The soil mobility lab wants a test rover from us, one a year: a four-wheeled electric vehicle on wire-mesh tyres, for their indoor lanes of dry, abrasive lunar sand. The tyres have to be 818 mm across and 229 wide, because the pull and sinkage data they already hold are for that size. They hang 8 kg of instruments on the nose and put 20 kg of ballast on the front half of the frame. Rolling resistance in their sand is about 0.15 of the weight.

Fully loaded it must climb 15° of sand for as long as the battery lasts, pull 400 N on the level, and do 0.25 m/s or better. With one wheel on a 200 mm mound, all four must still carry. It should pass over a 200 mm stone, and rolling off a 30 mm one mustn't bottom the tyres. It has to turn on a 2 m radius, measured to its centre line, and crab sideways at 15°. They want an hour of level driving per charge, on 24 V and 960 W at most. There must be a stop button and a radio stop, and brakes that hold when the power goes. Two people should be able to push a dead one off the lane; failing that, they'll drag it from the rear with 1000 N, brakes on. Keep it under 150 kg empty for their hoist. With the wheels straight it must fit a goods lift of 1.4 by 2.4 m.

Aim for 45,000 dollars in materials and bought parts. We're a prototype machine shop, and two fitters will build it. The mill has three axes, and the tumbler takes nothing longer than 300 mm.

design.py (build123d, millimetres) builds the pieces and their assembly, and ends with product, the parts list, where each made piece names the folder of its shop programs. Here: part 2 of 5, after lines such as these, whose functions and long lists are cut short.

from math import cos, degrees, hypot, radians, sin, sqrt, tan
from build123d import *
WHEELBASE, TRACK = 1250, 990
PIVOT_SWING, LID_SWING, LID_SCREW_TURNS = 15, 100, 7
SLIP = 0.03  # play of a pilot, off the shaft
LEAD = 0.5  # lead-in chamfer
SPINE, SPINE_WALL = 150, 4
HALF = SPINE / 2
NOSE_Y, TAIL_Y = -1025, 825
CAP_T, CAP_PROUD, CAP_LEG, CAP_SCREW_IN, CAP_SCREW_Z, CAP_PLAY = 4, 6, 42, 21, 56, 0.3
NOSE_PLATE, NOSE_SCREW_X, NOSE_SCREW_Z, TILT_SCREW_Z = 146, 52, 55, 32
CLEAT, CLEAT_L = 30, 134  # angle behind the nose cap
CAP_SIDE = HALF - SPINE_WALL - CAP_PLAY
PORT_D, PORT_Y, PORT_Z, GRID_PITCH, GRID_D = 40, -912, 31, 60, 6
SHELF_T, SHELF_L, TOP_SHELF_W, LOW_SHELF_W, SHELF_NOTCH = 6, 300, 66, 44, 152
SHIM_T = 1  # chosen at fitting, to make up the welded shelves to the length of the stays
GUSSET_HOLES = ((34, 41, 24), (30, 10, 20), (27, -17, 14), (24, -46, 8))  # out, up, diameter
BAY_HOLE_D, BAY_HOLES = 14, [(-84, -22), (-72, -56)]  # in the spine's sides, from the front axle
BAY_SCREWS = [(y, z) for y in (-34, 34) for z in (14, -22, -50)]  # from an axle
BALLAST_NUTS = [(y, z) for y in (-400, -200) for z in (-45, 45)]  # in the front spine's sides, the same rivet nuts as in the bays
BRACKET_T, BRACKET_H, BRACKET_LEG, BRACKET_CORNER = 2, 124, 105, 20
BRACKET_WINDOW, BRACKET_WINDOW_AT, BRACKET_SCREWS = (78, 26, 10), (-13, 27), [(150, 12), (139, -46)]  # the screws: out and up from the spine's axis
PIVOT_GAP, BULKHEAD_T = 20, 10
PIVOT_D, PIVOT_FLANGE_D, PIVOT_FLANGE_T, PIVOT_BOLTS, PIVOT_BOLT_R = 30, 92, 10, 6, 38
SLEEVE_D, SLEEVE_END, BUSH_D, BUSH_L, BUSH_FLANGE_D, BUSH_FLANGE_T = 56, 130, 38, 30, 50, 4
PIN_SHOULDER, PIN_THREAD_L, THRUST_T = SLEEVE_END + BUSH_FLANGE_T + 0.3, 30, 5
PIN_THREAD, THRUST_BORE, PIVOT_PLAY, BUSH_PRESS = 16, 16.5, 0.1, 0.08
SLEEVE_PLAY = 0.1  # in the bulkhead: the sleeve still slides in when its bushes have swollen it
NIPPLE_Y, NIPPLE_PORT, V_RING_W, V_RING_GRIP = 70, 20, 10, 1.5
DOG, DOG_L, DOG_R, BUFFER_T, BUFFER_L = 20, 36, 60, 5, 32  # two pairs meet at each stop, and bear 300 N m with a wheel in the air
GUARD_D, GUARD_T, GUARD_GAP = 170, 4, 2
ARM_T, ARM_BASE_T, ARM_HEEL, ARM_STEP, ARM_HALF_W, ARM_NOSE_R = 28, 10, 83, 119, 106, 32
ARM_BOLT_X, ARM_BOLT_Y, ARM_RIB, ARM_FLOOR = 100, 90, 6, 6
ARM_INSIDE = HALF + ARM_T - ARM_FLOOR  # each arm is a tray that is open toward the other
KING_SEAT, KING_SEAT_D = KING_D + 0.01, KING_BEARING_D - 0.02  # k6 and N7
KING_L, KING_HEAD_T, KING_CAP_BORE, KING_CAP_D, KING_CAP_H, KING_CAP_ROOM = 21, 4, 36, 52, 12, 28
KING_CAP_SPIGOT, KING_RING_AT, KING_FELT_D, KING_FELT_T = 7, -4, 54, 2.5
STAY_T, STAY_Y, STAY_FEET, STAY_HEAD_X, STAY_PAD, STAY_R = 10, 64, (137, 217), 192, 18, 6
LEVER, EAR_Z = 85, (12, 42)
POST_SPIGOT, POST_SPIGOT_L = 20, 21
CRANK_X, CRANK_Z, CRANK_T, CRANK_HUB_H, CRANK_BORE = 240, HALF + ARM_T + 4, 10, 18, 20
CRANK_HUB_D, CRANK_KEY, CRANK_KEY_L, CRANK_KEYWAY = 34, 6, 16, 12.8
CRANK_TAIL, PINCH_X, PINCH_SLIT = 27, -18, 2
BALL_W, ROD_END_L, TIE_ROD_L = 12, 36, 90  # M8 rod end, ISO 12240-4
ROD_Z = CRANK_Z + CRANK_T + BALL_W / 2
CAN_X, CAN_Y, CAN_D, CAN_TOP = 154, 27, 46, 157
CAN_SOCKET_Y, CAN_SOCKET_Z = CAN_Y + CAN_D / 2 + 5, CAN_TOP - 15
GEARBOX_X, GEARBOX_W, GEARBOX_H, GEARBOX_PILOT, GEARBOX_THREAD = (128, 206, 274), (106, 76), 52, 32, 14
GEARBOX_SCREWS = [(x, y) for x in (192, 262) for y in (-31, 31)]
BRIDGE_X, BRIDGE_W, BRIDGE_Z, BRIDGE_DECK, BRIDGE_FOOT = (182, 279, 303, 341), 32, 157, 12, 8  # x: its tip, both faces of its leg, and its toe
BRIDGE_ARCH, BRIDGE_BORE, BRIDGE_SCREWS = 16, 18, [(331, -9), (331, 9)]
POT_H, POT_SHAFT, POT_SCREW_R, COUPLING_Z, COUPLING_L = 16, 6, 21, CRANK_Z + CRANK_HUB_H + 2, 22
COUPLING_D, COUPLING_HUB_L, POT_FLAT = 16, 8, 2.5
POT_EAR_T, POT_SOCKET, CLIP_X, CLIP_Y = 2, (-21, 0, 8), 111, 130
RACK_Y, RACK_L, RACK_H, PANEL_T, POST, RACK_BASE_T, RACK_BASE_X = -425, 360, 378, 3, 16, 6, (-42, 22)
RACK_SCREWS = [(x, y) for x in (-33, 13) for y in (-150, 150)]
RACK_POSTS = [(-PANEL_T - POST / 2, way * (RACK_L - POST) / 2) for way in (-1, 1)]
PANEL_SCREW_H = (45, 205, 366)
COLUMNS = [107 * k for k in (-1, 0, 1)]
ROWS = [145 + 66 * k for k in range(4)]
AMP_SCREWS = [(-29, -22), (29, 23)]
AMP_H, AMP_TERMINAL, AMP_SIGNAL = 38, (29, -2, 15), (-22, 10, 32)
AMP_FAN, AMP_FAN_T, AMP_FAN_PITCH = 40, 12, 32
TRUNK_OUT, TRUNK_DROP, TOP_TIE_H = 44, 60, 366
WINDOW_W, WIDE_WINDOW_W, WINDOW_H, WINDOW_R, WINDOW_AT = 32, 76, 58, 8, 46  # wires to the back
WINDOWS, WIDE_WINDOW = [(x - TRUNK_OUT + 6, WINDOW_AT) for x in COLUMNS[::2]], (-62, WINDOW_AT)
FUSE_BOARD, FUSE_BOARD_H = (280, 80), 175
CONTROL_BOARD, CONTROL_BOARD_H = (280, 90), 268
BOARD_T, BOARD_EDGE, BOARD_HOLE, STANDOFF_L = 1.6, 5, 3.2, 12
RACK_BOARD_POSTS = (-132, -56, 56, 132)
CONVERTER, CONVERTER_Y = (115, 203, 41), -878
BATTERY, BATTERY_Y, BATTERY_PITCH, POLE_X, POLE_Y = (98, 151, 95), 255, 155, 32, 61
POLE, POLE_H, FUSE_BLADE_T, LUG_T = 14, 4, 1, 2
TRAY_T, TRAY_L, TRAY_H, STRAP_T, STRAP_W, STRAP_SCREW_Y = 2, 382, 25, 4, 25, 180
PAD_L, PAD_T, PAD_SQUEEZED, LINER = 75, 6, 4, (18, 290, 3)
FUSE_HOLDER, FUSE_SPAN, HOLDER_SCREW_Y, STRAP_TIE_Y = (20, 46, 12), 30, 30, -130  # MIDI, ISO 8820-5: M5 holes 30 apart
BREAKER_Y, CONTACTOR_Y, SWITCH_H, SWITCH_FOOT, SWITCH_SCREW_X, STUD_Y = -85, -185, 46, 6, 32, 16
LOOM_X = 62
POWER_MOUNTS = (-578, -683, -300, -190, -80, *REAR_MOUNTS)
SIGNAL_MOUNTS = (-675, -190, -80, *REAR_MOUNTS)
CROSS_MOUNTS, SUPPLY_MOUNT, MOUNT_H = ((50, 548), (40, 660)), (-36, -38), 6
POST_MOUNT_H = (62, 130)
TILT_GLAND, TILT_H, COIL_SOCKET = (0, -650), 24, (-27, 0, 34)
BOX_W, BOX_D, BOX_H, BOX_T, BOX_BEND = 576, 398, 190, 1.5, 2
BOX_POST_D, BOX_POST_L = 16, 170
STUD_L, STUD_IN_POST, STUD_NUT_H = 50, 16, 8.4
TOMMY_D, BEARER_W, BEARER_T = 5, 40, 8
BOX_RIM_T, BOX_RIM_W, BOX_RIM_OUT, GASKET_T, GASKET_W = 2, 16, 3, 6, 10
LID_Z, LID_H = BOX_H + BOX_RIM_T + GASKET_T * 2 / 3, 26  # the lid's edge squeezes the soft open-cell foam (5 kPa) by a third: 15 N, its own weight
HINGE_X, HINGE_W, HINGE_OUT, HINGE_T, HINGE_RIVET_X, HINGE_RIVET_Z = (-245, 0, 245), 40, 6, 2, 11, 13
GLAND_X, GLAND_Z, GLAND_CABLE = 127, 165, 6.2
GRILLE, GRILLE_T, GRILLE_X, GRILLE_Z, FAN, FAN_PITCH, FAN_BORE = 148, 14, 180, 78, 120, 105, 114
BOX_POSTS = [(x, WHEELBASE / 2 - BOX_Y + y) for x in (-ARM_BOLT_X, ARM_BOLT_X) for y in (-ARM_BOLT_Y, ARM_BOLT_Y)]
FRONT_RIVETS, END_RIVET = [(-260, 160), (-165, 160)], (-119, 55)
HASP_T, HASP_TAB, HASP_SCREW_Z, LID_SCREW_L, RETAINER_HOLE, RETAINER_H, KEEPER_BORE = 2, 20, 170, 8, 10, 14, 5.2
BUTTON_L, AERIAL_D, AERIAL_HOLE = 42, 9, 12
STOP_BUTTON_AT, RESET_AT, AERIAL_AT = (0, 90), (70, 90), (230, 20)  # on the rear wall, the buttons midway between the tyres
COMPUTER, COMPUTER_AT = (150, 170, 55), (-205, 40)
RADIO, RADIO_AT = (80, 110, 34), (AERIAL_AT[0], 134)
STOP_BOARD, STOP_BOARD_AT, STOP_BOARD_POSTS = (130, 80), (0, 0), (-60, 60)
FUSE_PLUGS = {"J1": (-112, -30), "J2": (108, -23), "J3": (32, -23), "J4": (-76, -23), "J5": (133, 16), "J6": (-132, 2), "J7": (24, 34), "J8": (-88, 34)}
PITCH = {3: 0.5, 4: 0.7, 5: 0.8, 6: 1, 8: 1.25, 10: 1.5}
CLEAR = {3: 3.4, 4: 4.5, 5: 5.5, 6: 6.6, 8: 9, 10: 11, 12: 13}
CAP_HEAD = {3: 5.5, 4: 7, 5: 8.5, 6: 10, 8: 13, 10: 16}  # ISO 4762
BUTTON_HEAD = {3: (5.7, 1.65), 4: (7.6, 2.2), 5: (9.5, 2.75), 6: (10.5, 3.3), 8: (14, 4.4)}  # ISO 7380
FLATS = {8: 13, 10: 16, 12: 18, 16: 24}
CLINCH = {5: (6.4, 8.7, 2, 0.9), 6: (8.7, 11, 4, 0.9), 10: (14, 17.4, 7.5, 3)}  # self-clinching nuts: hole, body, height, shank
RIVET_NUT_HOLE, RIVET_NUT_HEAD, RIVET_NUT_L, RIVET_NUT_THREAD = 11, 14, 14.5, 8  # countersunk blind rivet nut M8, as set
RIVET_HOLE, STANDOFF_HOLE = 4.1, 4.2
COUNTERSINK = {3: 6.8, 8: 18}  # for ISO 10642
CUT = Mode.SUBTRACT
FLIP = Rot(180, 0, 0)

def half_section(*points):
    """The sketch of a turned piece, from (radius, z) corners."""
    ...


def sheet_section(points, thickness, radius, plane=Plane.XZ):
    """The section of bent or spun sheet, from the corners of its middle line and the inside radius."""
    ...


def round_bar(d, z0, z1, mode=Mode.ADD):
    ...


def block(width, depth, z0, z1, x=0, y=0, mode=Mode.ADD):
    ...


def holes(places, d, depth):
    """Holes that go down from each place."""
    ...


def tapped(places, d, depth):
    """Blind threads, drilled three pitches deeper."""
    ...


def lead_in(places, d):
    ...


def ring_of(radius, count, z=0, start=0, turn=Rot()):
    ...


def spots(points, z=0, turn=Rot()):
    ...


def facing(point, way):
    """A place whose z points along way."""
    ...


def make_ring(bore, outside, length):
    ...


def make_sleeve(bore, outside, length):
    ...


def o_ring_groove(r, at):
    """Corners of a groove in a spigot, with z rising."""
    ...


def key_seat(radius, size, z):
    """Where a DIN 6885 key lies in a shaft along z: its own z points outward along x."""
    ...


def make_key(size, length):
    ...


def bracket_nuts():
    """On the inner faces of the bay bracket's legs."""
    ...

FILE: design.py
def make_bay_bracket():
    """A channel that takes the wheel's load from both stays into the spine's side, so that the arms' heels aren't bent. z = 0 lies on the spine, y is up."""
    side, base = STAY_Y - (STAY_T + BRACKET_T) / 2, BRACKET_T / 2
    with BuildPart() as part:
        extrude(sheet_section([(-side, BRACKET_LEG), (-side, base), (side, base), (side, BRACKET_LEG)], BRACKET_T, BRACKET_T), BRACKET_H / 2, both=True)
        fillet(part.edges().filter_by(Axis.X).group_by(Axis.Z)[-1], BRACKET_CORNER)
        with BuildSketch(Plane.YZ):
            with Locations(BRACKET_WINDOW_AT):
                RectangleRounded(*BRACKET_WINDOW)
        extrude(amount=STAY_Y, both=True, mode=CUT)
        holes(spots(BAY_SCREWS, BRACKET_T), CLEAR[8], BRACKET_T)
        holes(bracket_nuts(), CLINCH[6][0], BRACKET_T)
    return part.part


def make_kingpin():
    r = KING_SEAT / 2
    with BuildPart() as part:
        revolve(half_section((CLEAR[10] / 2, -KING_L), (r - 1, -KING_L), (r, 1 - KING_L), (r, 0), (13, 0), (13, KING_HEAD_T - LEAD),
                             (13 - LEAD, KING_HEAD_T), (CLEAR[10] / 2, KING_HEAD_T)), Axis.Z)
    return part.part


def make_kingpin_cap():
    """A slip fit, held and sealed by an O-ring. The chamfer under its rim takes a fingernail or a blade."""
    spigot, r, room, end = (KING_CAP_BORE - 0.1) / 2, KING_CAP_D / 2, KING_CAP_ROOM / 2, -KING_CAP_SPIGOT
    with BuildPart() as part:
        revolve(half_section((room, end), (spigot - LEAD, end), (spigot, end + LEAD), *o_ring_groove(spigot, KING_RING_AT), (spigot, 0), (r - 1.5, 0), (r, 1.5),
                             (r, KING_CAP_H - 2), (r - 2, KING_CAP_H), (0, KING_CAP_H), (0, KING_CAP_H - 3), (room, KING_CAP_H - 3)), Axis.Z)
    return part.part


def make_steering_post():
    """Its spigot in the knuckle's ear takes the tie rod's force and moment; the screw from below only draws it down."""
    top, spigot = ROD_Z - BALL_W / 2 - EAR_Z[1], (POST_SPIGOT - SLIP) / 2
    with BuildPart() as part:
        revolve(half_section((0, -POST_SPIGOT_L), (spigot - LEAD, -POST_SPIGOT_L), (spigot, LEAD - POST_SPIGOT_L), (spigot, 0), (13, 0), (13, top - 10),
                             (6.5, top), (0, top)), Axis.Z)
        tapped([Pos(0, 0, top), Pos(0, 0, -POST_SPIGOT_L) * FLIP], 8, 19)
    return part.part


def pinch_screw():
    return facing((PINCH_X, -CRANK_HUB_D / 2, CRANK_HUB_H / 2), (0, -1, 0))


def crank_hub():
    with BuildSketch() as sketch:
        Circle(CRANK_HUB_D / 2)
        Rectangle(CRANK_TAIL, CRANK_HUB_D, align=(Align.MAX, Align.CENTER))
    return sketch.sketch


def crank_outline():
    with BuildSketch() as sketch:
        add(crank_hub())
        with Locations((LEVER / 2, 0)):
            SlotCenterToCenter(LEVER, CRANK_HUB_D)
    return sketch.sketch


def crank_before_slitting():
    """The lever points along x; keyway to DIN 6885."""
    with BuildPart() as part:
        extrude(crank_outline(), CRANK_T)
        extrude(crank_hub(), CRANK_HUB_H)
        round_bar(CRANK_BORE, 0, CRANK_HUB_H, CUT)
        block(CRANK_KEYWAY, CRANK_KEY, 0, CRANK_HUB_H, x=CRANK_KEYWAY / 2, mode=CUT)
        holes([Pos(LEVER, 0, CRANK_T)], 8, CRANK_T)
        holes([pinch_screw()], 8, CRANK_HUB_D)
        holes([pinch_screw()], CLEAR[8], CRANK_HUB_D / 2)
    return part.part


def make_crank():
    """The slit hub is pinched on the shaft, so that the reversing torque doesn't work the key."""
    with BuildPart() as part:
        add(crank_before_slitting())
        block(CRANK_TAIL, PINCH_SLIT, 0, CRANK_HUB_H, x=-CRANK_TAIL / 2, mode=CUT)
    return part.part


def make_sensor_bridge():
    """A gallows that carries the potentiometer over the steering shaft. It lies flat: x outboard, y up."""
    (tip, leg, back, toe), sole, under = BRIDGE_X, HALF + ARM_T, BRIDGE_Z - BRIDGE_DECK

    def from_above(x, y, side=0):
        return facing((x, y, side), (0, 1, 0))

    with BuildPart() as part:
        with BuildSketch() as outline:
            Polygon((leg, sole), (toe, sole), (toe, sole + BRIDGE_FOOT), (back, sole + BRIDGE_FOOT), (back, BRIDGE_Z), (tip, BRIDGE_Z), (tip, under), (leg, under), align=None)
            fillet([outline.vertices().sort_by_distance(corner)[0] for corner in ((leg, under), (back, sole + BRIDGE_FOOT))], BRIDGE_ARCH)
        extrude(amount=BRIDGE_W / 2, both=True)
        holes([from_above(x, sole + BRIDGE_FOOT, y) for x, y in BRIDGE_SCREWS], CLEAR[5], BRIDGE_FOOT)
        holes([from_above(CRANK_X, BRIDGE_Z)], BRIDGE_BORE, BRIDGE_DECK)
        holes([from_above(CRANK_X + way * POT_SCREW_R, BRIDGE_Z) for way in (-1, 1)], 3, BRIDGE_DECK)
    return part.part


def coupling_screws(radius):
    return [facing((-radius, 0, z), (-1, 0, 0)) for z in (COUPLING_HUB_L / 2, COUPLING_L - COUPLING_HUB_L / 2)]


def make_sensor_coupling():
    """Oldham coupling: the disc between its hubs takes up the bridge's offset and tilt."""
    with BuildPart() as part:
        add(make_sleeve(POT_SHAFT, COUPLING_D, COUPLING_L))
        with Locations((0, 0, COUPLING_HUB_L), (0, 0, COUPLING_L - COUPLING_HUB_L - 0.5)):
            add(make_ring(COUPLING_D - 4, COUPLING_D, 0.5), mode=CUT)
        holes(coupling_screws(COUPLING_D / 2), 4, COUPLING_D / 2)
    return part.part


def make_steering_motor():
    """Spur gearbox with two upright motor cans. These are wired in parallel, and their sockets, for the brushes and for the thermal switch, look sideways."""
    (back, waist, nose), (wide, narrow), floor = GEARBOX_X, GEARBOX_W, ARM_INSIDE - GEARBOX_H
    half = [(back, wide / 2), (waist, wide / 2), (nose, narrow / 2)]
    with BuildPart() as part:
        with BuildSketch(Plane.XY.offset(ARM_INSIDE)) as case:
            Polygon(*[(x, -y) for x, y in half], *reversed(half), align=None)
            fillet(case.vertices(), 10)
        extrude(amount=-GEARBOX_H)
        chamfer(part.edges().group_by(Axis.Z)[0], 3)
        with Locations((CAN_X, -CAN_Y), (CAN_X, CAN_Y)):
            round_bar(CAN_D, ARM_INSIDE, CAN_TOP)
            chamfer(part.edges().group_by(Axis.Z)[-1], 2)
            round_bar(14, CAN_TOP, CAN_TOP + 4)
            add(Pos(0, 0, CAN_TOP - 7) * make_ring(CAN_D - 1.5, CAN_D + 1, 1), mode=CUT)  # seam of the end shield
            with PolarLocations(15, 2):
                round_bar(6, CAN_TOP, CAN_TOP + 2)  # its screws
        block(14, 2 * CAN_SOCKET_Y, CAN_SOCKET_Z - 7, CAN_SOCKET_Z + 7, x=CAN_X)
        with Locations((CRANK_X, 0)):
            round_bar(GEARBOX_PILOT - SLIP, ARM_INSIDE, HALF + ARM_T)
            round_bar(25, floor + 3, HALF + ARM_T, CUT)
            round_bar(60, floor + 8, floor + 28, CUT)
        holes(spots(GEARBOX_SCREWS, ARM_INSIDE), 6, GEARBOX_THREAD)
    return part.part


def make_steering_shaft():
    floor = ARM_INSIDE - GEARBOX_H
    with BuildPart() as part:
        round_bar(24.95, floor + 4, CRANK_Z)
        round_bar(58, floor + 8.1, floor + 27.9)  # last wheel of the gearbox
        round_bar(CRANK_BORE - 0.02, CRANK_Z, CRANK_Z + CRANK_HUB_H + 1)
        round_bar(POT_SHAFT - SLIP, CRANK_Z, COUPLING_Z + COUPLING_HUB_L)
        block(2, POT_SHAFT, COUPLING_Z, COUPLING_Z + COUPLING_L, x=-POT_FLAT - 1, mode=CUT)
        add(key_seat(CRANK_BORE / 2, CRANK_KEY, CRANK_Z + CRANK_HUB_H / 2) * make_key(CRANK_KEY, CRANK_KEY_L), mode=CUT)
    return part.part


def make_potentiometer():
    with BuildPart() as part:
        with BuildSketch():
            SlotCenterToCenter(2 * POT_SCREW_R, 9, rotation=90)
        extrude(amount=POT_EAR_T)
        round_bar(32, 0, POT_H)
        block(10, 14, POT_SOCKET[2] - 4.5, POT_SOCKET[2] + 4.5, x=POT_SOCKET[0] + 5)
        round_bar(POT_SHAFT, 0, POT_H - 4, CUT)
        round_bar(16, 6, 10, CUT)
        holes(spots([(0, -POT_SCREW_R), (0, POT_SCREW_R)], POT_EAR_T), CLEAR[3], POT_EAR_T)
    return part.part


def make_potentiometer_shaft():
    with BuildPart() as part:
        round_bar(POT_SHAFT - 0.04, COUPLING_Z + COUPLING_L - COUPLING_HUB_L - BRIDGE_Z, POT_H - 5)
        block(2, POT_SHAFT, COUPLING_Z - BRIDGE_Z, COUPLING_Z + COUPLING_L - BRIDGE_Z, x=-POT_FLAT - 1, mode=CUT)
        round_bar(15, 6.2, 9.8)  # wiper
    return part.part


def make_rod_end():
    with BuildPart() as part:
        Cylinder(12, 9)
        with Locations(Rot(0, 90, 0)):
            round_bar(11, 10, ROD_END_L)
            round_bar(12.5, 25, ROD_END_L)
            round_bar(8, ROD_END_L - 17, ROD_END_L, CUT)
        Sphere(8, mode=CUT)
    return part.part


def make_rod_end_ball():
    with BuildPart() as part:
        Sphere(7.96)
        Box(20, 20, BALL_W, mode=Mode.INTERSECT)
        Cylinder(4.02, BALL_W, mode=CUT)
    return part.part


# ======== Spine: built about its axis, with y as in the vehicle


def on_sides(points):
    """Places on both side walls, from (y, z)."""
    return [facing((way * HALF, y, z), (way, 0, 0)) for way in (1, -1) for y, z in points]


def cap_screws(y):
    return on_sides([(y, CAP_SCREW_Z), (y, -CAP_SCREW_Z)])


def in_bays(points, axle):
    """Places between the gussets; axle is -1 at the front and 1 at the rear."""
    return on_sides([(y + axle * WHEELBASE / 2, z) for y, z in points])


def nut_seats(places):
    """The rivet nuts lie flush, so that bay brackets and ballast bear on the tube."""
    with Locations(*places):
        CounterSinkHole(RIVET_NUT_HOLE / 2, RIVET_NUT_HEAD / 2, SPINE_WALL, counter_sink_angle=90)


def deck_mounts():
    """Tie mounts on the spine's top: power on the left, signals on the right. Their x lies along the cables."""
    places = [(LOOM_X, y) for y in POWER_MOUNTS] + [(-LOOM_X, y) for y in SIGNAL_MOUNTS]
    places += [(way * x, y) for x, y in CROSS_MOUNTS for way in (1, -1)] + [SUPPLY_MOUNT]
    return spots(places, HALF, Rot(0, 0, 90))


MOUNT_SCREW = Pos(-11, 0, 0)
SWITCH_SCREWS = [(x, y) for y in (BREAKER_Y, CONTACTOR_Y) for x in (-SWITCH_SCREW_X, SWITCH_SCREW_X)]
STRAP_SCREWS = [(0, -STRAP_SCREW_Y), (0, STRAP_SCREW_Y)]


def make_spine(y0, y1):
    with BuildPart() as part:
        with BuildSketch(Plane.XZ.offset(-y1)):
            Rectangle(SPINE, SPINE)
            Rectangle(SPINE - 2 * SPINE_WALL, SPINE - 2 * SPINE_WALL, mode=CUT)
        extrude(amount=y1 - y0)
        holes([place * MOUNT_SCREW for place in deck_mounts() if y0 < place.position.Y < y1], 4, SPINE_WALL)
    return part.part


def make_front_spine():
    first = NOSE_Y + CAP_SCREW_IN
    grid = [(first + k * GRID_PITCH, z) for k in range(4) for z in (-CAP_SCREW_Z, 0, CAP_SCREW_Z) if k or not z]
    with BuildPart() as part:
        add(make_spine(NOSE_Y, -PIVOT_GAP - BULKHEAD_T))
        holes(on_sides([(PORT_Y, PORT_Z), (PORT_Y, -PORT_Z)]), PORT_D, SPINE_WALL)
        holes(on_sides(grid), GRID_D, SPINE_WALL)
        holes(cap_screws(first), CLEAR[6], SPINE_WALL)
        holes(in_bays(BAY_HOLES, -1), BAY_HOLE_D, SPINE_WALL)
        nut_seats(in_bays(BAY_SCREWS, -1) + on_sides(BALLAST_NUTS))
        holes(spots([(x, RACK_Y + y) for x, y in RACK_SCREWS] + SWITCH_SCREWS, HALF), 4, SPINE_WALL)
        holes(spots([TILT_GLAND], HALF), 16, SPINE_WALL)  # M16 x 1.5 gland
    return part.part


def make_rear_spine():
    with BuildPart() as part:
        add(make_spine(PIVOT_GAP + BULKHEAD_T, TAIL_Y))
        holes(cap_screws(TAIL_Y - CAP_SCREW_IN), CLEAR[6], SPINE_WALL)
        nut_seats(in_bays(BAY_SCREWS, 1))
        holes(spots([(x, BATTERY_Y + y) for x, y in STRAP_SCREWS], HALF), 4, SPINE_WALL)
        holes([Pos(0, NIPPLE_Y, -HALF) * FLIP], NIPPLE_PORT, SPINE_WALL)  # for the grease gun
    return part.part


def cap_nuts(proud):
    """On the inner faces of the legs of a cap that stands so far proud of the tube."""
    return [facing((way * (CAP_SIDE - CAP_T), y, -proud - CAP_SCREW_IN), (-way, 0, 0)) for way in (1, -1) for y in (-CAP_SCREW_Z, CAP_SCREW_Z)]


NOSE_SCREWS = [(way * NOSE_SCREW_X, k * NOSE_SCREW_Z) for way in (1, -1) for k in (-1, 0, 1)]
TILT_SCREWS = [(0, -TILT_SCREW_Z), (0, TILT_SCREW_Z)]
CLEATS = [Plane((way * CAP_SIDE, 0, -CAP_T), x_dir=(-way, 0, 0), z_dir=(0, -way, 0)).location for way in (1, -1)]


def make_nose_cap():
    """A plain plate on the tube's end, whose screws lie flush; its outer face is z = 0."""
    with BuildPart() as part:
        with BuildSketch():
            RectangleRounded(NOSE_PLATE, NOSE_PLATE, 1)
        extrude(amount=-CAP_T)
        with Locations(*spots(NOSE_SCREWS + TILT_SCREWS)):
            CounterSinkHole(CLEAR[3] / 2, COUNTERSINK[3] / 2, counter_sink_angle=90)
    return part.part


def make_nose_cleat():
    """One leg is screwed to the nose cap, and the other lies inside the tube's wall."""
    back = CLEATS[0].inverse()
    with BuildPart() as part:
        with BuildSketch():
            Rectangle(CLEAT, CAP_T, align=Align.MIN)
            Rectangle(CAP_T, CLEAT, align=Align.MIN)
        extrude(amount=CLEAT_L / 2, both=True)
        holes([back * screw for screw in spots(NOSE_SCREWS[:3], -CAP_T)], 3, CAP_T)
        holes([back * nut for nut in cap_nuts(CAP_T)[:2]], CLINCH[6][0], CAP_T)
    return part.part


def make_tail_cap():
    """A channel whose legs reach into the tube; its outer face is z = 0."""
    side, high = CAP_SIDE - CAP_T / 2, HALF - SPINE_WALL - 0.5
    with BuildPart() as part:
        extrude(sheet_section([(-side, -CAP_LEG), (-side, -CAP_T / 2), (side, -CAP_T / 2), (side, -CAP_LEG)], CAP_T, 5), high, both=True)
        holes(cap_nuts(CAP_PROUD), CLINCH[6][0], CAP_T)
        holes([Pos()], CLEAR[12], CAP_T)
    return part.part


def make_gusset():
    with BuildPart() as part:
        with BuildSketch():
            Polygon((0, -HALF), (LOW_SHELF_W, -HALF), (TOP_SHELF_W, HALF - SHELF_T), (TOP_SHELF_W, HALF), (0, HALF), align=None)
            for x, y, d in GUSSET_HOLES:
                with Locations((x, y)):
                    Circle(d / 2, mode=CUT)
        extrude(amount=SHELF_T / 2, both=True)
    return part.part


def make_shelf(width):
    with BuildPart() as part:
        block(width, SHELF_L, -SHELF_T, 0, x=HALF + width / 2)
        holes(spots([(ARM_BOLT_X, -ARM_BOLT_Y), (ARM_BOLT_X, ARM_BOLT_Y)]), CLINCH[10][0], SHELF_T)
        holes([Pos(ARM_BOLT_X, 0)], 8, SHELF_T)
    return part.part


def make_low_shelf():
    return make_shelf(LOW_SHELF_W)


def make_arm_shim():
    with BuildPart() as part:
        block(ARM_STEP - ARM_HEEL, 2 * ARM_HALF_W - 8, -SHIM_T, 0, x=(ARM_STEP + ARM_HEEL) / 2)
        fillet(part.edges().filter_by(Axis.Z), 11)
        holes(spots([(ARM_BOLT_X, y) for y in (-ARM_BOLT_Y, 0, ARM_BOLT_Y)]), CLEAR[10], SHIM_T)
    return part.part


def make_top_shelf():
    with BuildPart() as part:
        add(make_shelf(TOP_SHELF_W))
        with BuildSketch():
            with Locations((HALF + LOW_SHELF_W, 0)):
                RectangleRounded(TOP_SHELF_W, SHELF_NOTCH, 10, align=(Align.MIN, Align.CENTER))
        extrude(amount=-SHELF_T, mode=CUT)
        holes([Pos(CLIP_X, y) * MOUNT_SCREW for y in (-CLIP_Y, CLIP_Y)], 4, SHELF_T)
    return part.part


# ======== Frame pivot: z runs rearward and y downward


def beside_dogs(distance):
    """So far beyond the middles of the two rear dogs, when these stand at one stop and at the other; x looks away from them."""
    return [Rot(0, 0, half + way * PIVOT_SWING) * Pos(0, DOG_R) * Rot(0, 0, 90 + 90 * way) * Pos(distance, 0) for way in (-1, 1) for half in (0, 180)]


def make_bulkhead(pilot, mouth):
    with BuildPart() as part:
        block(SPINE, SPINE, 0, BULKHEAD_T)
        round_bar(GUARD_D, 0, BULKHEAD_T)
        holes([mouth], pilot, BULKHEAD_T)
        lead_in([mouth], pilot)
        holes(ring_of(PIVOT_BOLT_R, PIVOT_BOLTS, BULKHEAD_T), 8, BULKHEAD_T)
    return part.part


def make_front_bulkhead():
    return make_bulkhead(PIVOT_D, Pos(0, 0, BULKHEAD_T))


def make_rear_bulkhead():
    return make_bulkhead(SLEEVE_D, FLIP)


def make_pivot_pin():
    r, pilot, flange, collar = (PIVOT_D - PIVOT_PLAY) / 2, (PIVOT_D - SLIP) / 2, PIVOT_FLANGE_D / 2, BUSH_FLANGE_D / 2
    heel, face, tip = -PIVOT_GAP - 8, PIVOT_GAP - PIVOT_FLANGE_T - BUSH_FLANGE_T, PIN_SHOULDER + PIN_THREAD_L
    with BuildPart() as part:
        revolve(half_section(
            (0, heel), (pilot - 1, heel), (pilot, heel + 1), (pilot, -PIVOT_GAP), (flange, -PIVOT_GAP), (flange, PIVOT_FLANGE_T - PIVOT_GAP),
            (collar, PIVOT_FLANGE_T - PIVOT_GAP), (collar, face), (r, face), (r, PIN_SHOULDER - 1), (r - 1, PIN_SHOULDER),
            (6.5, PIN_SHOULDER), (6.5, PIN_SHOULDER + 4), (PIN_THREAD / 2, PIN_SHOULDER + 4), (PIN_THREAD / 2, tip - 1.5), (6.5, tip), (0, tip)), Axis.Z)
        holes(ring_of(PIVOT_BOLT_R, PIVOT_BOLTS), CLEAR[8], PIVOT_GAP)
    return part.part


def nipple_seat():
    """Grease fills the sleeve between the bushes, and drives dust out past the V-ring."""
    return facing((0, SLEEVE_D / 2, NIPPLE_Y), (0, 1, 0))


def make_pivot_sleeve():
    r, bore, flange, face = (SLEEVE_D - SLEEVE_PLAY) / 2, BUSH_D / 2, PIVOT_FLANGE_D / 2, PIVOT_GAP - PIVOT_FLANGE_T
    with BuildPart() as part:
        revolve(half_section((bore + 1, face), (flange, face), (flange, PIVOT_GAP), (r, PIVOT_GAP), (r, SLEEVE_END - 1), (r - 1, SLEEVE_END),
                             (bore + 1, SLEEVE_END), (bore, SLEEVE_END - 1), (bore, face + 1)), Axis.Z)
        holes(ring_of(PIVOT_BOLT_R, PIVOT_BOLTS, PIVOT_GAP), CLEAR[8], PIVOT_FLANGE_T)
        holes([nipple_seat()], 6, SLEEVE_D / 2)
    return part.part


def make_pivot_bush():  # its bore as it is after pressing in and reaming both in line
    bore, r, flange = PIVOT_D / 2, (BUSH_D + BUSH_PRESS) / 2, BUSH_FLANGE_D / 2
    with BuildPart() as part:
        revolve(half_section((bore + LEAD, -BUSH_L), (r - LEAD, -BUSH_L), (r, 1.5 - BUSH_L), (r, 0), (flange, 0), (flange, BUSH_FLANGE_T),
                             (bore + 1, BUSH_FLANGE_T), (bore, BUSH_FLANGE_T - 1), (bore, LEAD - BUSH_L)), Axis.Z)
    return part.part


def make_thrust_washer():
    return make_sleeve(THRUST_BORE, BUSH_FLANGE_D, THRUST_T)


def make_grease_nipple():  # DIN 71412 A M6
    with BuildPart() as part:
        with BuildSketch():
            RegularPolygon(3.5, 6, major_radius=False)
        extrude(amount=3)
        revolve(half_section((0, -5.5), (3, -5.5), (3, 3), (2.3, 5), (2.3, 6), (3.25, 7.5), (2, 10), (0, 10)), Axis.Z)
    return part.part


def make_v_ring():
    """Is stretched over the pin's collar; its lip runs on the sleeve's face, at z = 0."""
    r, bore = BUSH_FLANGE_D / 2, (BUSH_FLANGE_D - V_RING_GRIP) / 2
    with BuildPart() as part:
        revolve(half_section((bore, -V_RING_W), (r + 3, -V_RING_W), (r + 4.8, -4), (r + 1.3, -3.5), (r + 5.3, -0.6), (r + 4.8, 0.2), (r + 0.3, -2.5),
                             (r + 0.3, -4.5), (bore, -4.5)), Axis.Z)
    return part.part


def make_pivot_guard():
    """A drum on the front bulkhead, which the rear one closes at every angle: it keeps fingers and stones out of the stops."""
    return make_ring(GUARD_D - 2 * GUARD_T, GUARD_D, 2 * PIVOT_GAP - GUARD_GAP)


def make_stop_dog():
    with BuildPart() as part:
        block(DOG, DOG, 0, DOG_L)
    return part.part


def make_buffer():
    with BuildPart() as part:
        block(BUFFER_L, DOG, 0, BUFFER_T)
    return part.part


def make_tow_eye():  # DIN 580 M12
    with BuildPart() as part:
        round_bar(12, -22, 0)
        round_bar(30, 0, 8)
        with Locations(Pos(0, 0, 28) * Rot(90, 0, 0)):
            Torus(21, 6)
    return part.part


# ======== Rack: the panel's x runs rearward, y up from the spine's top, z out of the controllers' side


def board_holes(size, columns):
    return [(x, way * (size[1] / 2 - BOARD_EDGE)) for x in columns for way in (-1, 1)]


def make_rack_base():
    with BuildPart() as part:
        with BuildSketch():
            with Locations((sum(RACK_BASE_X) / 2, 0)):
                RectangleRounded(RACK_BASE_X[1] - RACK_BASE_X[0], RACK_L + 12, 5)
        extrude(amount=RACK_BASE_T)
        holes(spots(RACK_SCREWS, RACK_BASE_T), CLEAR[4], RACK_BASE_T)
        with Locations(*spots(RACK_POSTS, turn=FLIP)):
            CounterSinkHole(CLEAR[8] / 2, COUNTERSINK[8] / 2, counter_sink_angle=90)
    return part.part


def post_mounts():
    """The screws of the tie mounts on a post's back: the lower one across it, the upper one along it."""
    return [Plane((-POST / 2, 0, h), x_dir=way, z_dir=(-1, 0, 0)).location for h, way in zip(POST_MOUNT_H, ((0, -1, 0), (0, 0, 1)))]


def make_rack_post():
    with BuildPart() as part:
        block(POST, POST, RACK_BASE_T, RACK_H)
        tapped([Pos(0, 0, RACK_BASE_T) * FLIP], 8, 16)
        holes([facing((POST / 2, 0, h), (1, 0, 0)) for h in PANEL_SCREW_H], 5, POST)
        tapped(post_mounts(), 4, 8)
    return part.part

def make_rack_panel():
    ties = [(x + way * TRUNK_OUT + side, y - TRUNK_DROP) for x in COLUMNS for y in ROWS for way in (-1, 1) for side in (-4, 4)]
    ties += [(x - TRUNK_OUT + side, TOP_TIE_H) for x in COLUMNS for side in (-4, 4)]
    with BuildPart() as part:
        with BuildSketch():
            with Locations((0, RACK_BASE_T + 1)):
                RectangleRounded(RACK_L, RACK_H - RACK_BASE_T - 1, 3, align=(Align.CENTER, Align.MIN))
            with Locations(*ties):
                Rectangle(3, 6, mode=CUT)
            with Locations(*WINDOWS):
                RectangleRounded(WINDOW_W, WINDOW_H, WINDOW_R, mode=CUT)
            with Locations(WIDE_WINDOW):
                RectangleRounded(WIDE_WINDOW_W, WINDOW_H, WINDOW_R, mode=CUT)
        extrude(amount=-PANEL_T)
        holes(spots([(y, h) for _, y in RACK_POSTS for h in PANEL_SCREW_H]), CLEAR[5], PANEL_T)
        holes(spots([(x + u, y + v) for x in COLUMNS for y in ROWS for u, v in AMP_SCREWS]), 3, PANEL_T)
        for size, h in ((FUSE_BOARD, FUSE_BOARD_H), (CONTROL_BOARD, CONTROL_BOARD_H)):
            holes(spots([(x, h + y) for x, y in board_holes(size, RACK_BOARD_POSTS)]), STANDOFF_HOLE, PANEL_T)
    return part.part


def make_edge_trim():  # keeps the pulse leads off the panel's edge
    with BuildPart() as part:
        Box(RACK_L - 3 * POST, 6, PANEL_T + 2)
        fillet(part.edges().filter_by(Axis.X).group_by(Axis.Y)[-1], 1)
        with Locations((0, -1)):
            Box(RACK_L, 6, PANEL_T, mode=CUT)
    return part.part


def make_grommet(width):
    with BuildPart() as part:
        with BuildSketch(Plane.XY.offset(1)):
            RectangleRounded(width + 3, WINDOW_H + 3, WINDOW_R + 1.5)
            RectangleRounded(width - 2, WINDOW_H - 2, WINDOW_R - 1, mode=CUT)
        extrude(amount=-PANEL_T - 2)
        with BuildSketch():
            Rectangle(2 * width, 2 * WINDOW_H)
            RectangleRounded(width, WINDOW_H, WINDOW_R, mode=CUT)
        extrude(amount=-PANEL_T, mode=CUT)
    return part.part


def make_board(size, columns):
    with BuildPart() as part:
        block(*size, 0, BOARD_T)
        holes(spots(board_holes(size, columns), BOARD_T), BOARD_HOLE, BOARD_T)
    return part.part


def make_fuse_board():
    pegs = [(x + way * 6.3, y - 10.05) for x, y in map(FUSE_PLUGS.get, ("J2", "J3", "J4")) for way in (-1, 1)]  # Mini-Fit 5569 headers
    with BuildPart() as part:
        add(make_board(FUSE_BOARD, RACK_BOARD_POSTS))
        holes(spots(pegs, BOARD_T), 3, BOARD_T)
    return part.part


def make_control_board():
    return make_board(CONTROL_BOARD, RACK_BOARD_POSTS)


def make_stop_board():
    return make_board(STOP_BOARD, STOP_BOARD_POSTS)


def make_speed_controller():
    """Base, vented body, the trimmers of the peak and the lasting current, and a terminal block on each side: supply at -x, motor at +x."""
    with BuildPart() as part:
        block(70, 56, 0, 3)
        block(44, 50, 0, AMP_H)
        for way in (-1, 1):
            block(14, 18, 0, 25, x=way * (AMP_TERMINAL[0] - 1), y=AMP_TERMINAL[1] + 9)
            block(5, 7, 0, 10, x=3 * way - AMP_TERMINAL[0], y=AMP_SCREWS[1][1])
        block(34, 34, 14, AMP_H, mode=CUT)
        with GridLocations(8, 0, 4, 1):
            block(4, 50, 16, AMP_H - 6, mode=CUT)
        holes(spots(AMP_SCREWS, 3), CLEAR[3], 3)
    return part.part


def make_fan(size, depth, blades):
    with BuildPart() as part:
        with BuildSketch() as frame:
            Rectangle(size, size)
            chamfer(frame.vertices(), size / 20)
            Circle(0.47 * size, mode=CUT)
            Circle(0.22 * size)
        extrude(amount=depth)
        with Locations(*ring_of(0.345 * size, blades, depth / 2, turn=Rot(35, 0, 0))):
            Box(0.28 * size, 0.22 * size, 1)
    return part.part


def make_controller_fan():
    with BuildPart() as part:
        add(make_fan(AMP_FAN, AMP_FAN_T, 7))
        with GridLocations(AMP_FAN_PITCH, AMP_FAN_PITCH, 2, 2):
            round_bar(5, AMP_FAN_T, AMP_FAN_T + 1.5)  # heads of its screws
    return part.part


def make_tie_mount():
    with BuildPart() as part:
        block(22, 12, 0, 2, x=-6)
        block(10, 8, 0, MOUNT_H)
        block(6, 8, 2, 4.5, mode=CUT)
        holes([Pos(0, 0, 2) * MOUNT_SCREW], CLEAR[4], 2)
    return part.part


# ======== Supply


def make_converter():
    with BuildPart() as part:
        block(CONVERTER[0] - 2, CONVERTER[1] - 8, 0, CONVERTER[2], y=4)
        fillet(part.edges().filter_by(Axis.Y), 2)
    return part.part


def make_converter_front():
    with BuildPart() as part:
        block(CONVERTER[0], 8, 0, CONVERTER[2] + 1, y=4 - CONVERTER[1] / 2)
        block(CONVERTER[0] - 8, 2, 3, CONVERTER[2] - 2, y=-CONVERTER[1] / 2, mode=CUT)
        block(60, 4, 23, 37, x=-20, y=-CONVERTER[1] / 2, mode=CUT)  # voltmeter's window
    return part.part


def make_converter_switch():
    with BuildPart() as part:
        block(14, 3, 23, 36, x=33, y=-CONVERTER[1] / 2 - 0.5)
        chamfer(part.edges().group_by(Axis.Y)[0], 1)
    return part.part


def make_converter_tie():
    """Passes over the converter and through the upper ports."""
    low = PORT_Z + PORT_D / 2 - HALF - 0.2
    half = [(HALF, low), (HALF, 0), (CONVERTER[0] / 2 - 1.6, CONVERTER[2])]
    with BuildPart() as part:
        with BuildSketch(Plane.XZ):
            inside = Polygon(*half, *[(-x, z) for x, z in reversed(half)], align=None)
            offset(amount=1.2)
            add(inside, mode=CUT)
        extrude(amount=2.5, both=True)
    return part.part


def make_battery_tray():
    side = BATTERY[0] / 2 + TRAY_T * 1.5
    with BuildPart() as part:
        extrude(sheet_section([(-side, TRAY_H), (-side, TRAY_T / 2), (side, TRAY_T / 2), (side, TRAY_H)], TRAY_T, TRAY_T), TRAY_L / 2, both=True)
        holes(spots(STRAP_SCREWS, TRAY_T), CLEAR[4], TRAY_T)
    return part.part


FUSE_SCREWS = [(0, -FUSE_SPAN / 2), (0, FUSE_SPAN / 2)]
HOLDER_SCREWS = [(0, -HOLDER_SCREW_Y), (0, HOLDER_SCREW_Y)]
STRAP_TOP, STRAP_END = TRAY_T + BATTERY[2] + PAD_SQUEEZED + STRAP_T, (BATTERY_PITCH + BATTERY[1]) / 2 + PAD_SQUEEZED


def make_battery_strap():
    foot, top, leg = TRAY_T + STRAP_T / 2, STRAP_TOP - STRAP_T / 2, STRAP_END + STRAP_T / 2
    half = [(TRAY_L / 2, foot), (leg, foot), (leg, top)]
    with BuildPart() as part:
        extrude(sheet_section(half + [(-y, z) for y, z in reversed(half)], STRAP_T, STRAP_T + 1, Plane.YZ), STRAP_W / 2, both=True)
        holes(spots(STRAP_SCREWS, TRAY_T + STRAP_T), 5, STRAP_T)
        holes(spots(HOLDER_SCREWS, STRAP_TOP), 4, STRAP_T)
    return part.part


def make_battery_pad():
    with BuildPart() as part:
        block(STRAP_W, PAD_L, -PAD_T, 0)
    return part.part


def make_tray_liner():
    with BuildPart() as part:
        block(*LINER[:2], 0, LINER[2])
    return part.part


def make_battery():
    """Plus is the rear pole."""
    with BuildPart() as part:
        block(*BATTERY[:2], 0, BATTERY[2])
        chamfer(part.edges().filter_by(Axis.Z), 2)
        for y in (-POLE_Y, POLE_Y):
            block(POLE, POLE, 0, BATTERY[2] + POLE_H, x=POLE_X, y=y)
            holes([Pos(POLE_X, y, BATTERY[2] + POLE_H)], 5, 10)
    return part.part


def make_battery_fuse():
    with BuildPart() as part:
        block(12, FUSE_SPAN + 11, 0, FUSE_BLADE_T)
        block(12, 15, -2, 6)
        holes(spots(FUSE_SCREWS, FUSE_BLADE_T), CLEAR[5], FUSE_BLADE_T)
    return part.part


def make_fuse_holder():
    width, length, top = FUSE_HOLDER
    with BuildPart() as part:
        block(width, length, 0, top)
        block(12, 2 * HOLDER_SCREW_Y + 12, 0, 2)
        block(13, 16, top - 2.5, top, mode=CUT)
        holes(spots(FUSE_SCREWS, top), 5, 10)
        holes(spots(HOLDER_SCREWS, 2), CLEAR[4], 2)
    return part.part


def make_fuse_cover():  # clips over the holder, with a notch at each end for the lead
    width, length, top = FUSE_HOLDER
    with BuildPart() as part:
        block(width + 3, length + 3, top - 5, top + 12)
        block(width, length, 0, top + 10.5, mode=CUT)
        block(11, 2 * length, 0, top + 9.5, mode=CUT)
    return part.part


def make_stud_cap():  # pushed onto an M6 stud, over nut and lugs
    with BuildPart() as part:
        round_bar(18, 0, 14)
        chamfer(part.edges().sort_by(Axis.Z)[-1], 1.5)
        round_bar(15, 0, 9, CUT)
        round_bar(6, 0, 11, CUT)
        block(20, 11, 0, 9, mode=CUT)
    return part.part


def make_pole_cap():  # open forward, where the lug leaves
    with BuildPart() as part:
        block(POLE + 3, POLE + 1.5, 0, 14, y=0.75)
        block(POLE, POLE, 0, 12.5, mode=CUT)
    return part.part


def make_switch_base():
    """Flange and two M6 studs with their nuts, which breaker and contactor share."""
    with BuildPart() as part:
        block(2 * SWITCH_SCREW_X + 14, 30, 0, SWITCH_FOOT)
        block(30, 44, 0, SWITCH_H)
        with Locations((0, -STUD_Y, SWITCH_H), (0, STUD_Y, SWITCH_H)):
            round_bar(6, 0, 11)
        with BuildSketch(Plane.XY.offset(SWITCH_H + 3)):
            with Locations((0, -STUD_Y), (0, STUD_Y)):
                RegularPolygon(5, 6, major_radius=False)
        extrude(amount=5)
        holes(spots([(-SWITCH_SCREW_X, 0), (SWITCH_SCREW_X, 0)], SWITCH_FOOT), CLEAR[4], SWITCH_FOOT)
    return part.part


def make_breaker():
    with BuildPart() as part:
        add(make_switch_base())
        block(48, 60, 0, SWITCH_H - 10)
        block(6, 18, 0, SWITCH_H - 2, x=20)  # lever
    return part.part


def make_contactor():
    with BuildPart() as part:
        add(make_switch_base())
        round_bar(52, 0, SWITCH_H - 4)
        block(12, 14, COIL_SOCKET[2] - 6, COIL_SOCKET[2] + 6, x=COIL_SOCKET[0] + 6)
    return part.part


def make_tilt_sensor():
    with BuildPart() as part:
        block(40, 2 * TILT_SCREW_Z + 16, -TILT_H, 0)
        holes(spots(TILT_SCREWS), 3, 9)
    return part.part


# ======== White box: about the middle of its underside


def on_front(points, out=0):
    return [Plane((x, -BOX_D / 2 - out, z), x_dir=(1, 0, 0), z_dir=(0, -1, 0)).location for x, z in points]


def on_rear(points, out=0):
    return [Plane((x, BOX_D / 2 + out, z), x_dir=(-1, 0, 0), z_dir=(0, 1, 0)).location for x, z in points]


def feet(size, at=(0, 0)):
    return [(at[0] + way * (size[0] / 2 - 12), at[1] + way * (size[1] / 2 - 12)) for way in (-1, 1)]


def fan_screws(x=0, z=0):
    return [(x + u * FAN_PITCH / 2, z + v * FAN_PITCH / 2) for u in (-1, 1) for v in (-1, 1)]


def hinge_rivets(way, hinges=HINGE_X):
    return [(x + side * HINGE_RIVET_X, LID_Z + way * HINGE_RIVET_Z) for x in hinges for side in (-1, 1)]


def wall_rivets():
    """They hold tie mounts inside the box, for the leads of instruments."""
    return on_front(FRONT_RIVETS) + [Plane((BOX_W / 2, *END_RIVET), x_dir=(0, 1, 0), z_dir=(1, 0, 0)).location]


def make_box_shell():
    wall = (BOX_D - BOX_T) / 2
    with BuildPart() as part:
        extrude(sheet_section([(-wall, BOX_H), (-wall, BOX_T / 2), (wall, BOX_T / 2), (wall, BOX_H)], BOX_T, BOX_BEND, Plane.YZ), BOX_W / 2, both=True)
        holes(on_front([(-GLAND_X, GLAND_Z), (GLAND_X, GLAND_Z)]), 16.3, BOX_T)  # M16 glands
        holes(on_front(hinge_rivets(-1) + FRONT_RIVETS), RIVET_HOLE, BOX_T)
        holes(on_front([(GRILLE_X, GRILLE_Z)]) + on_rear([(-GRILLE_X, GRILLE_Z)]), FAN_BORE, BOX_T)
        holes(on_front(fan_screws(GRILLE_X, GRILLE_Z)) + on_rear(fan_screws(-GRILLE_X, GRILLE_Z)), CLEAR[4], BOX_T)  # 120 mm fan
        holes(on_rear([STOP_BUTTON_AT, RESET_AT]), 22.3, BOX_T)  # IEC 60947 push buttons
        holes(on_rear([AERIAL_AT]), AERIAL_HOLE, BOX_T)
        holes(on_rear([(0, HASP_SCREW_Z)]), CLINCH[5][0], BOX_T)
        holes(spots(BOX_POSTS, BOX_T), CLEAR[8], BOX_T)
        holes(spots(feet(COMPUTER, COMPUTER_AT) + feet(RADIO, RADIO_AT), BOX_T), CLEAR[4], BOX_T)
        holes([Pos(*STOP_BOARD_AT) * place for place in spots(board_holes(STOP_BOARD, STOP_BOARD_POSTS), BOX_T)], STANDOFF_HOLE, BOX_T)
    return part.part


def make_end_wall(height):
    with BuildPart() as part:
        with BuildSketch() as outline:
            Rectangle(BOX_D - 2 * BOX_T, height - BOX_T, align=(Align.CENTER, Align.MIN))
            fillet(outline.vertices().group_by(Axis.Y)[0], BOX_BEND + 0.5)
        extrude(amount=BOX_T / 2, both=True)
    return part.part


def make_box_end():
    return make_end_wall(BOX_H)


def make_left_box_end():
    with BuildPart() as part:
        add(make_box_end())
        holes([Pos(END_RIVET[0], END_RIVET[1] - BOX_T, BOX_T / 2)], RIVET_HOLE, BOX_T)
    return part.part


def make_lid_end():
    return make_end_wall(LID_H)


def make_box_bearer():  # carries the thin floor from the posts to the walls
    with BuildPart() as part:
        block(BEARER_W, BOX_D - 2 * (BOX_T + BOX_BEND), 0, BEARER_T)
        holes(spots([(0, y) for _, y in BOX_POSTS[:2]], BEARER_T), CLEAR[8], BEARER_T)
    return part.part


def make_aerial_grommet():
    bore, r = AERIAL_D / 2, AERIAL_HOLE / 2
    with BuildPart() as part:
        revolve(half_section((bore, 2), (bore, -BOX_T - 2), (r, -BOX_T - 2), (r + 1, -BOX_T), (r, -BOX_T), (r, 0), (r + 2, 0), (r + 2, 2)), Axis.Z)
    return part.part


def make_frame(width, band, thickness):
    with BuildPart() as part:
        with BuildSketch():
            RectangleRounded(width, BOX_D, 2)
            RectangleRounded(width - 2 * band, BOX_D - 2 * band, 6, mode=CUT)
        extrude(amount=thickness)
    return part.part


def make_box_rim():
    return make_frame(BOX_W + 2 * BOX_RIM_OUT, BOX_RIM_W, BOX_RIM_T)


def make_lid_gasket():
    return make_frame(BOX_W + BOX_RIM_OUT, GASKET_W, GASKET_T)


def make_lid():
    top, wall = LID_Z + LID_H - BOX_T / 2, (BOX_D - BOX_T) / 2
    with BuildPart() as part:
        extrude(sheet_section([(-wall, LID_Z), (-wall, top), (wall, top), (wall, LID_Z)], BOX_T, BOX_BEND, Plane.YZ), BOX_W / 2, both=True)
        holes(on_front(hinge_rivets(1)) + on_rear(hinge_rivets(1, [0])), RIVET_HOLE, BOX_T)
    return part.part


def make_hasp():  # its lower end is bent out, as a grip to lift the lid by
    top, bottom = LID_Z + HINGE_RIVET_Z + 9, HASP_SCREW_Z - 24
    with BuildPart() as part:
        extrude(sheet_section([(top, HASP_T / 2), (bottom, HASP_T / 2), (bottom, HASP_T + HASP_TAB)], HASP_T, HASP_T, Plane.YZ), HINGE_W / 2, both=True)
        fillet(part.edges().filter_by(Axis.Z).group_by(Axis.Y)[-1] + part.edges().filter_by(Axis.Y).group_by(Axis.Z)[-1], 5)
        holes(spots(hinge_rivets(1, [0]), HASP_T), RIVET_HOLE, HASP_T)
        holes([Pos(0, HASP_SCREW_Z, HASP_T)], RETAINER_HOLE, HASP_T)
    return part.part


def make_box_post():
    with BuildPart() as part:
        round_bar(BOX_POST_D, 0, BOX_POST_L)
        chamfer(part.edges().filter_by(GeomType.CIRCLE), LEAD)
        tapped([FLIP], 10, STUD_IN_POST + 3)
        tapped([Pos(0, 0, BOX_POST_L)], 8, 14)
        holes([facing((BOX_POST_D / 2, 0, BOX_POST_L / 2), (1, 0, 0))], TOMMY_D, BOX_POST_D)  # for the bar that tightens it
    return part.part


def make_hinge_leaf(way):
    """A friction hinge's leaf about its pin, which lies along x: way -1 on the box, with the pin; 1 on the lid."""
    with BuildPart() as part:
        block(HINGE_W, 21, -HINGE_OUT, HINGE_T - HINGE_OUT, y=way * 11)
        block(HINGE_W, 3, -HINGE_OUT, 0, y=way * 2)
        with Locations(Rot(0, 90, 0)):
            Cylinder(3.8, HINGE_W)
        for x in ((0,) if way < 0 else (-HINGE_W / 2, HINGE_W / 2)):
            block(HINGE_W / 2 + 0.1, 10, HINGE_T - HINGE_OUT, 5, x=x, mode=CUT)
        with Locations(Rot(0, 90, 0)):
            Cylinder(2, HINGE_W, mode=Mode.ADD if way < 0 else CUT)
        holes(spots([(x, way * HINGE_RIVET_Z) for x in (-HINGE_RIVET_X, HINGE_RIVET_X)]), RIVET_HOLE, HINGE_OUT)
    return part.part


def make_grille():
    """Louvres over a filter mat."""
    with BuildPart() as part:
        block(GRILLE, GRILLE, 0, GRILLE_T)
        chamfer(part.edges().group_by(Axis.Z)[-1], 2)
        round_bar(FAN_BORE, 0, GRILLE_T - 3, CUT)
        with Locations(*[place * Pos(0, 0, GRILLE_T - 1) * Rot(40, 0, 0) for place in GridLocations(0, 8.5, 1, 16).locations]):
            Box(GRILLE - 14, 3.5, 8, mode=CUT)
        holes(spots(fan_screws(), turn=FLIP), 4, 10)
    return part.part


def make_box_fan():
    with BuildPart() as part:
        add(make_fan(FAN, 25, 7))
        holes(spots(fan_screws(), 25), CLEAR[4], 25)
    return part.part


def make_unit(size):
    with BuildPart() as part:
        block(*size[:2], 0, size[2])
        holes(spots(feet(size), turn=FLIP), 4, 9)
    return part.part


def make_computer():
    with BuildPart() as part:
        add(make_unit(COMPUTER))
        with GridLocations(10, 0, 14, 1):
            block(6, COMPUTER[1], COMPUTER[2] - 10, COMPUTER[2], mode=CUT)
    return part.part


def make_radio():
    with BuildPart() as part:
        add(make_unit(RADIO))
        with Locations(facing((0, RADIO[1] / 2, AERIAL_AT[1] - BOX_T), (0, 1, 0))):
            round_bar(AERIAL_D, 0, 60)
    return part.part


def make_button(head, height):  # 22 mm push button
    with BuildPart() as part:
        round_bar(22, -BUTTON_L, height)
        round_bar(29, 0, 6)
        round_bar(head, height / 2, height)
        chamfer(part.edges().sort_by(Axis.Z)[-1], height / 8)
    return part.part


# ======== Standard parts


def make_cap_screw(d, length):
    with BuildPart() as part:
        round_bar(d, -length, 0)
        round_bar(CAP_HEAD[d], 0, d)
        with BuildSketch(Plane.XY.offset(d)):
            RegularPolygon(0.4 * d, 6, major_radius=False)
        extrude(amount=-0.55 * d, mode=CUT)
    return part.part


def make_button_screw(d, length):
    head, high = BUTTON_HEAD[d]
    with BuildPart() as part:
        revolve(half_section((0, -length), (d / 2, -length), (d / 2, 0), (head / 2, 0), (head / 2, high / 4), (0.45 * d, high), (0, high)), Axis.Z)
        with BuildSketch(Plane.XY.offset(high)):
            RegularPolygon(0.3 * d, 6, major_radius=False)
        extrude(amount=-0.7 * high, mode=CUT)
    return part.part


def make_countersunk_screw(d, length):
    with BuildPart() as part:
        revolve(half_section((0, -length), (d / 2, -length), (d / 2, -0.62 * d), (1.12 * d, 0), (0, 0)), Axis.Z)
    return part.part


def make_hexagon(d, height):
    with BuildPart() as part:
        with BuildSketch():
            RegularPolygon(FLATS[d] / 2, 6, major_radius=False)
        extrude(amount=height)
    return part.part


def make_bolt(d, length):
    with BuildPart() as part:
        add(make_hexagon(d, 0.64 * d))
        round_bar(d, -length, 0)
    return part.part


def make_nut(d, height, collar=0):
    with BuildPart() as part:
        add(make_hexagon(d, height))
        round_bar(FLATS[d] - 1.5, 0, height + collar)
        round_bar(d, 0, height + collar, CUT)
    return part.part


def make_washer_screw(d, length, washer):
    with BuildPart() as part:
        add(Pos(0, 0, 1) * make_cap_screw(d, length))
        round_bar(washer, 0, 1)  # captive washer
    return part.part


def make_pin(d, z0, z1):
    with BuildPart() as part:
        round_bar(d, z0, z1)
        chamfer(part.edges().filter_by(GeomType.CIRCLE), d / 10)
    return part.part


def make_rivet(grip):
    with BuildPart() as part:
        revolve(half_section((0, 2.4), (2, 1.8), (3.5, 0), (2, 0), (2, -grip), (3.5, -grip), (2, -grip - 1.8), (0, -grip - 2.4)), Axis.Z)
    return part.part


def make_o_ring(bore):
    with BuildPart() as part:
        Torus(bore / 2 + 1, 1)
    return part.part


def make_gland():
    with BuildPart() as part:
        with BuildSketch():
            RegularPolygon(9.5, 6, major_radius=False)
        extrude(amount=3.5)
        revolve(half_section((0, -8), (8, -8), (8, 0), (7.6, 0), (7.6, 5.5), (10.6, 5.5), (10.6, 19), (7.6, 25), (0, 25)), Axis.Z)
        round_bar(8, -8, 25, CUT)
        add(Pos(0, 0, 8) * make_ring(GLAND_CABLE, 10, 10))  # the seal, as tightened
    return part.part


def make_clinch_nut(d):
    hole, body, height, shank = CLINCH[d]
    with BuildPart() as part:
        round_bar(body, 0, height)
        round_bar(hole + 0.08, -shank, 0)  # knurled
        round_bar(d, -shank, height, CUT)
    return part.part


def make_rivet_nut():
    """As set in the spine's wall: its shank has folded into a bulb behind it."""
    r, head, bulb, thread = RIVET_NUT_HOLE / 2, RIVET_NUT_HEAD / 2, -SPINE_WALL - 1.5, RIVET_NUT_THREAD - RIVET_NUT_L
    with BuildPart() as part:
        revolve(half_section((0, 0), (head, 0), (r, r - head), (r, -SPINE_WALL), (head, -SPINE_WALL), (head, bulb), (r, bulb), (r, -RIVET_NUT_L), (0, -RIVET_NUT_L)), Axis.Z)
        round_bar(CLEAR[8], thread, 0, CUT)
        round_bar(8, -RIVET_NUT_L, 0, CUT)
    return part.part


def make_screw_retainer():
    """The nut of the captive lid screw, clinched into the hasp; the screw's collar can't pass its thread."""
    with BuildPart() as part:
        round_bar(RETAINER_HOLE + 3, 0, RETAINER_H)
        round_bar(RETAINER_HOLE + 0.08, -1.5, 0)  # knurled
        round_bar(7.7, -1.5, LID_SCREW_TURNS * PITCH[6], CUT)
        round_bar(6, 0, RETAINER_H, CUT)
    return part.part
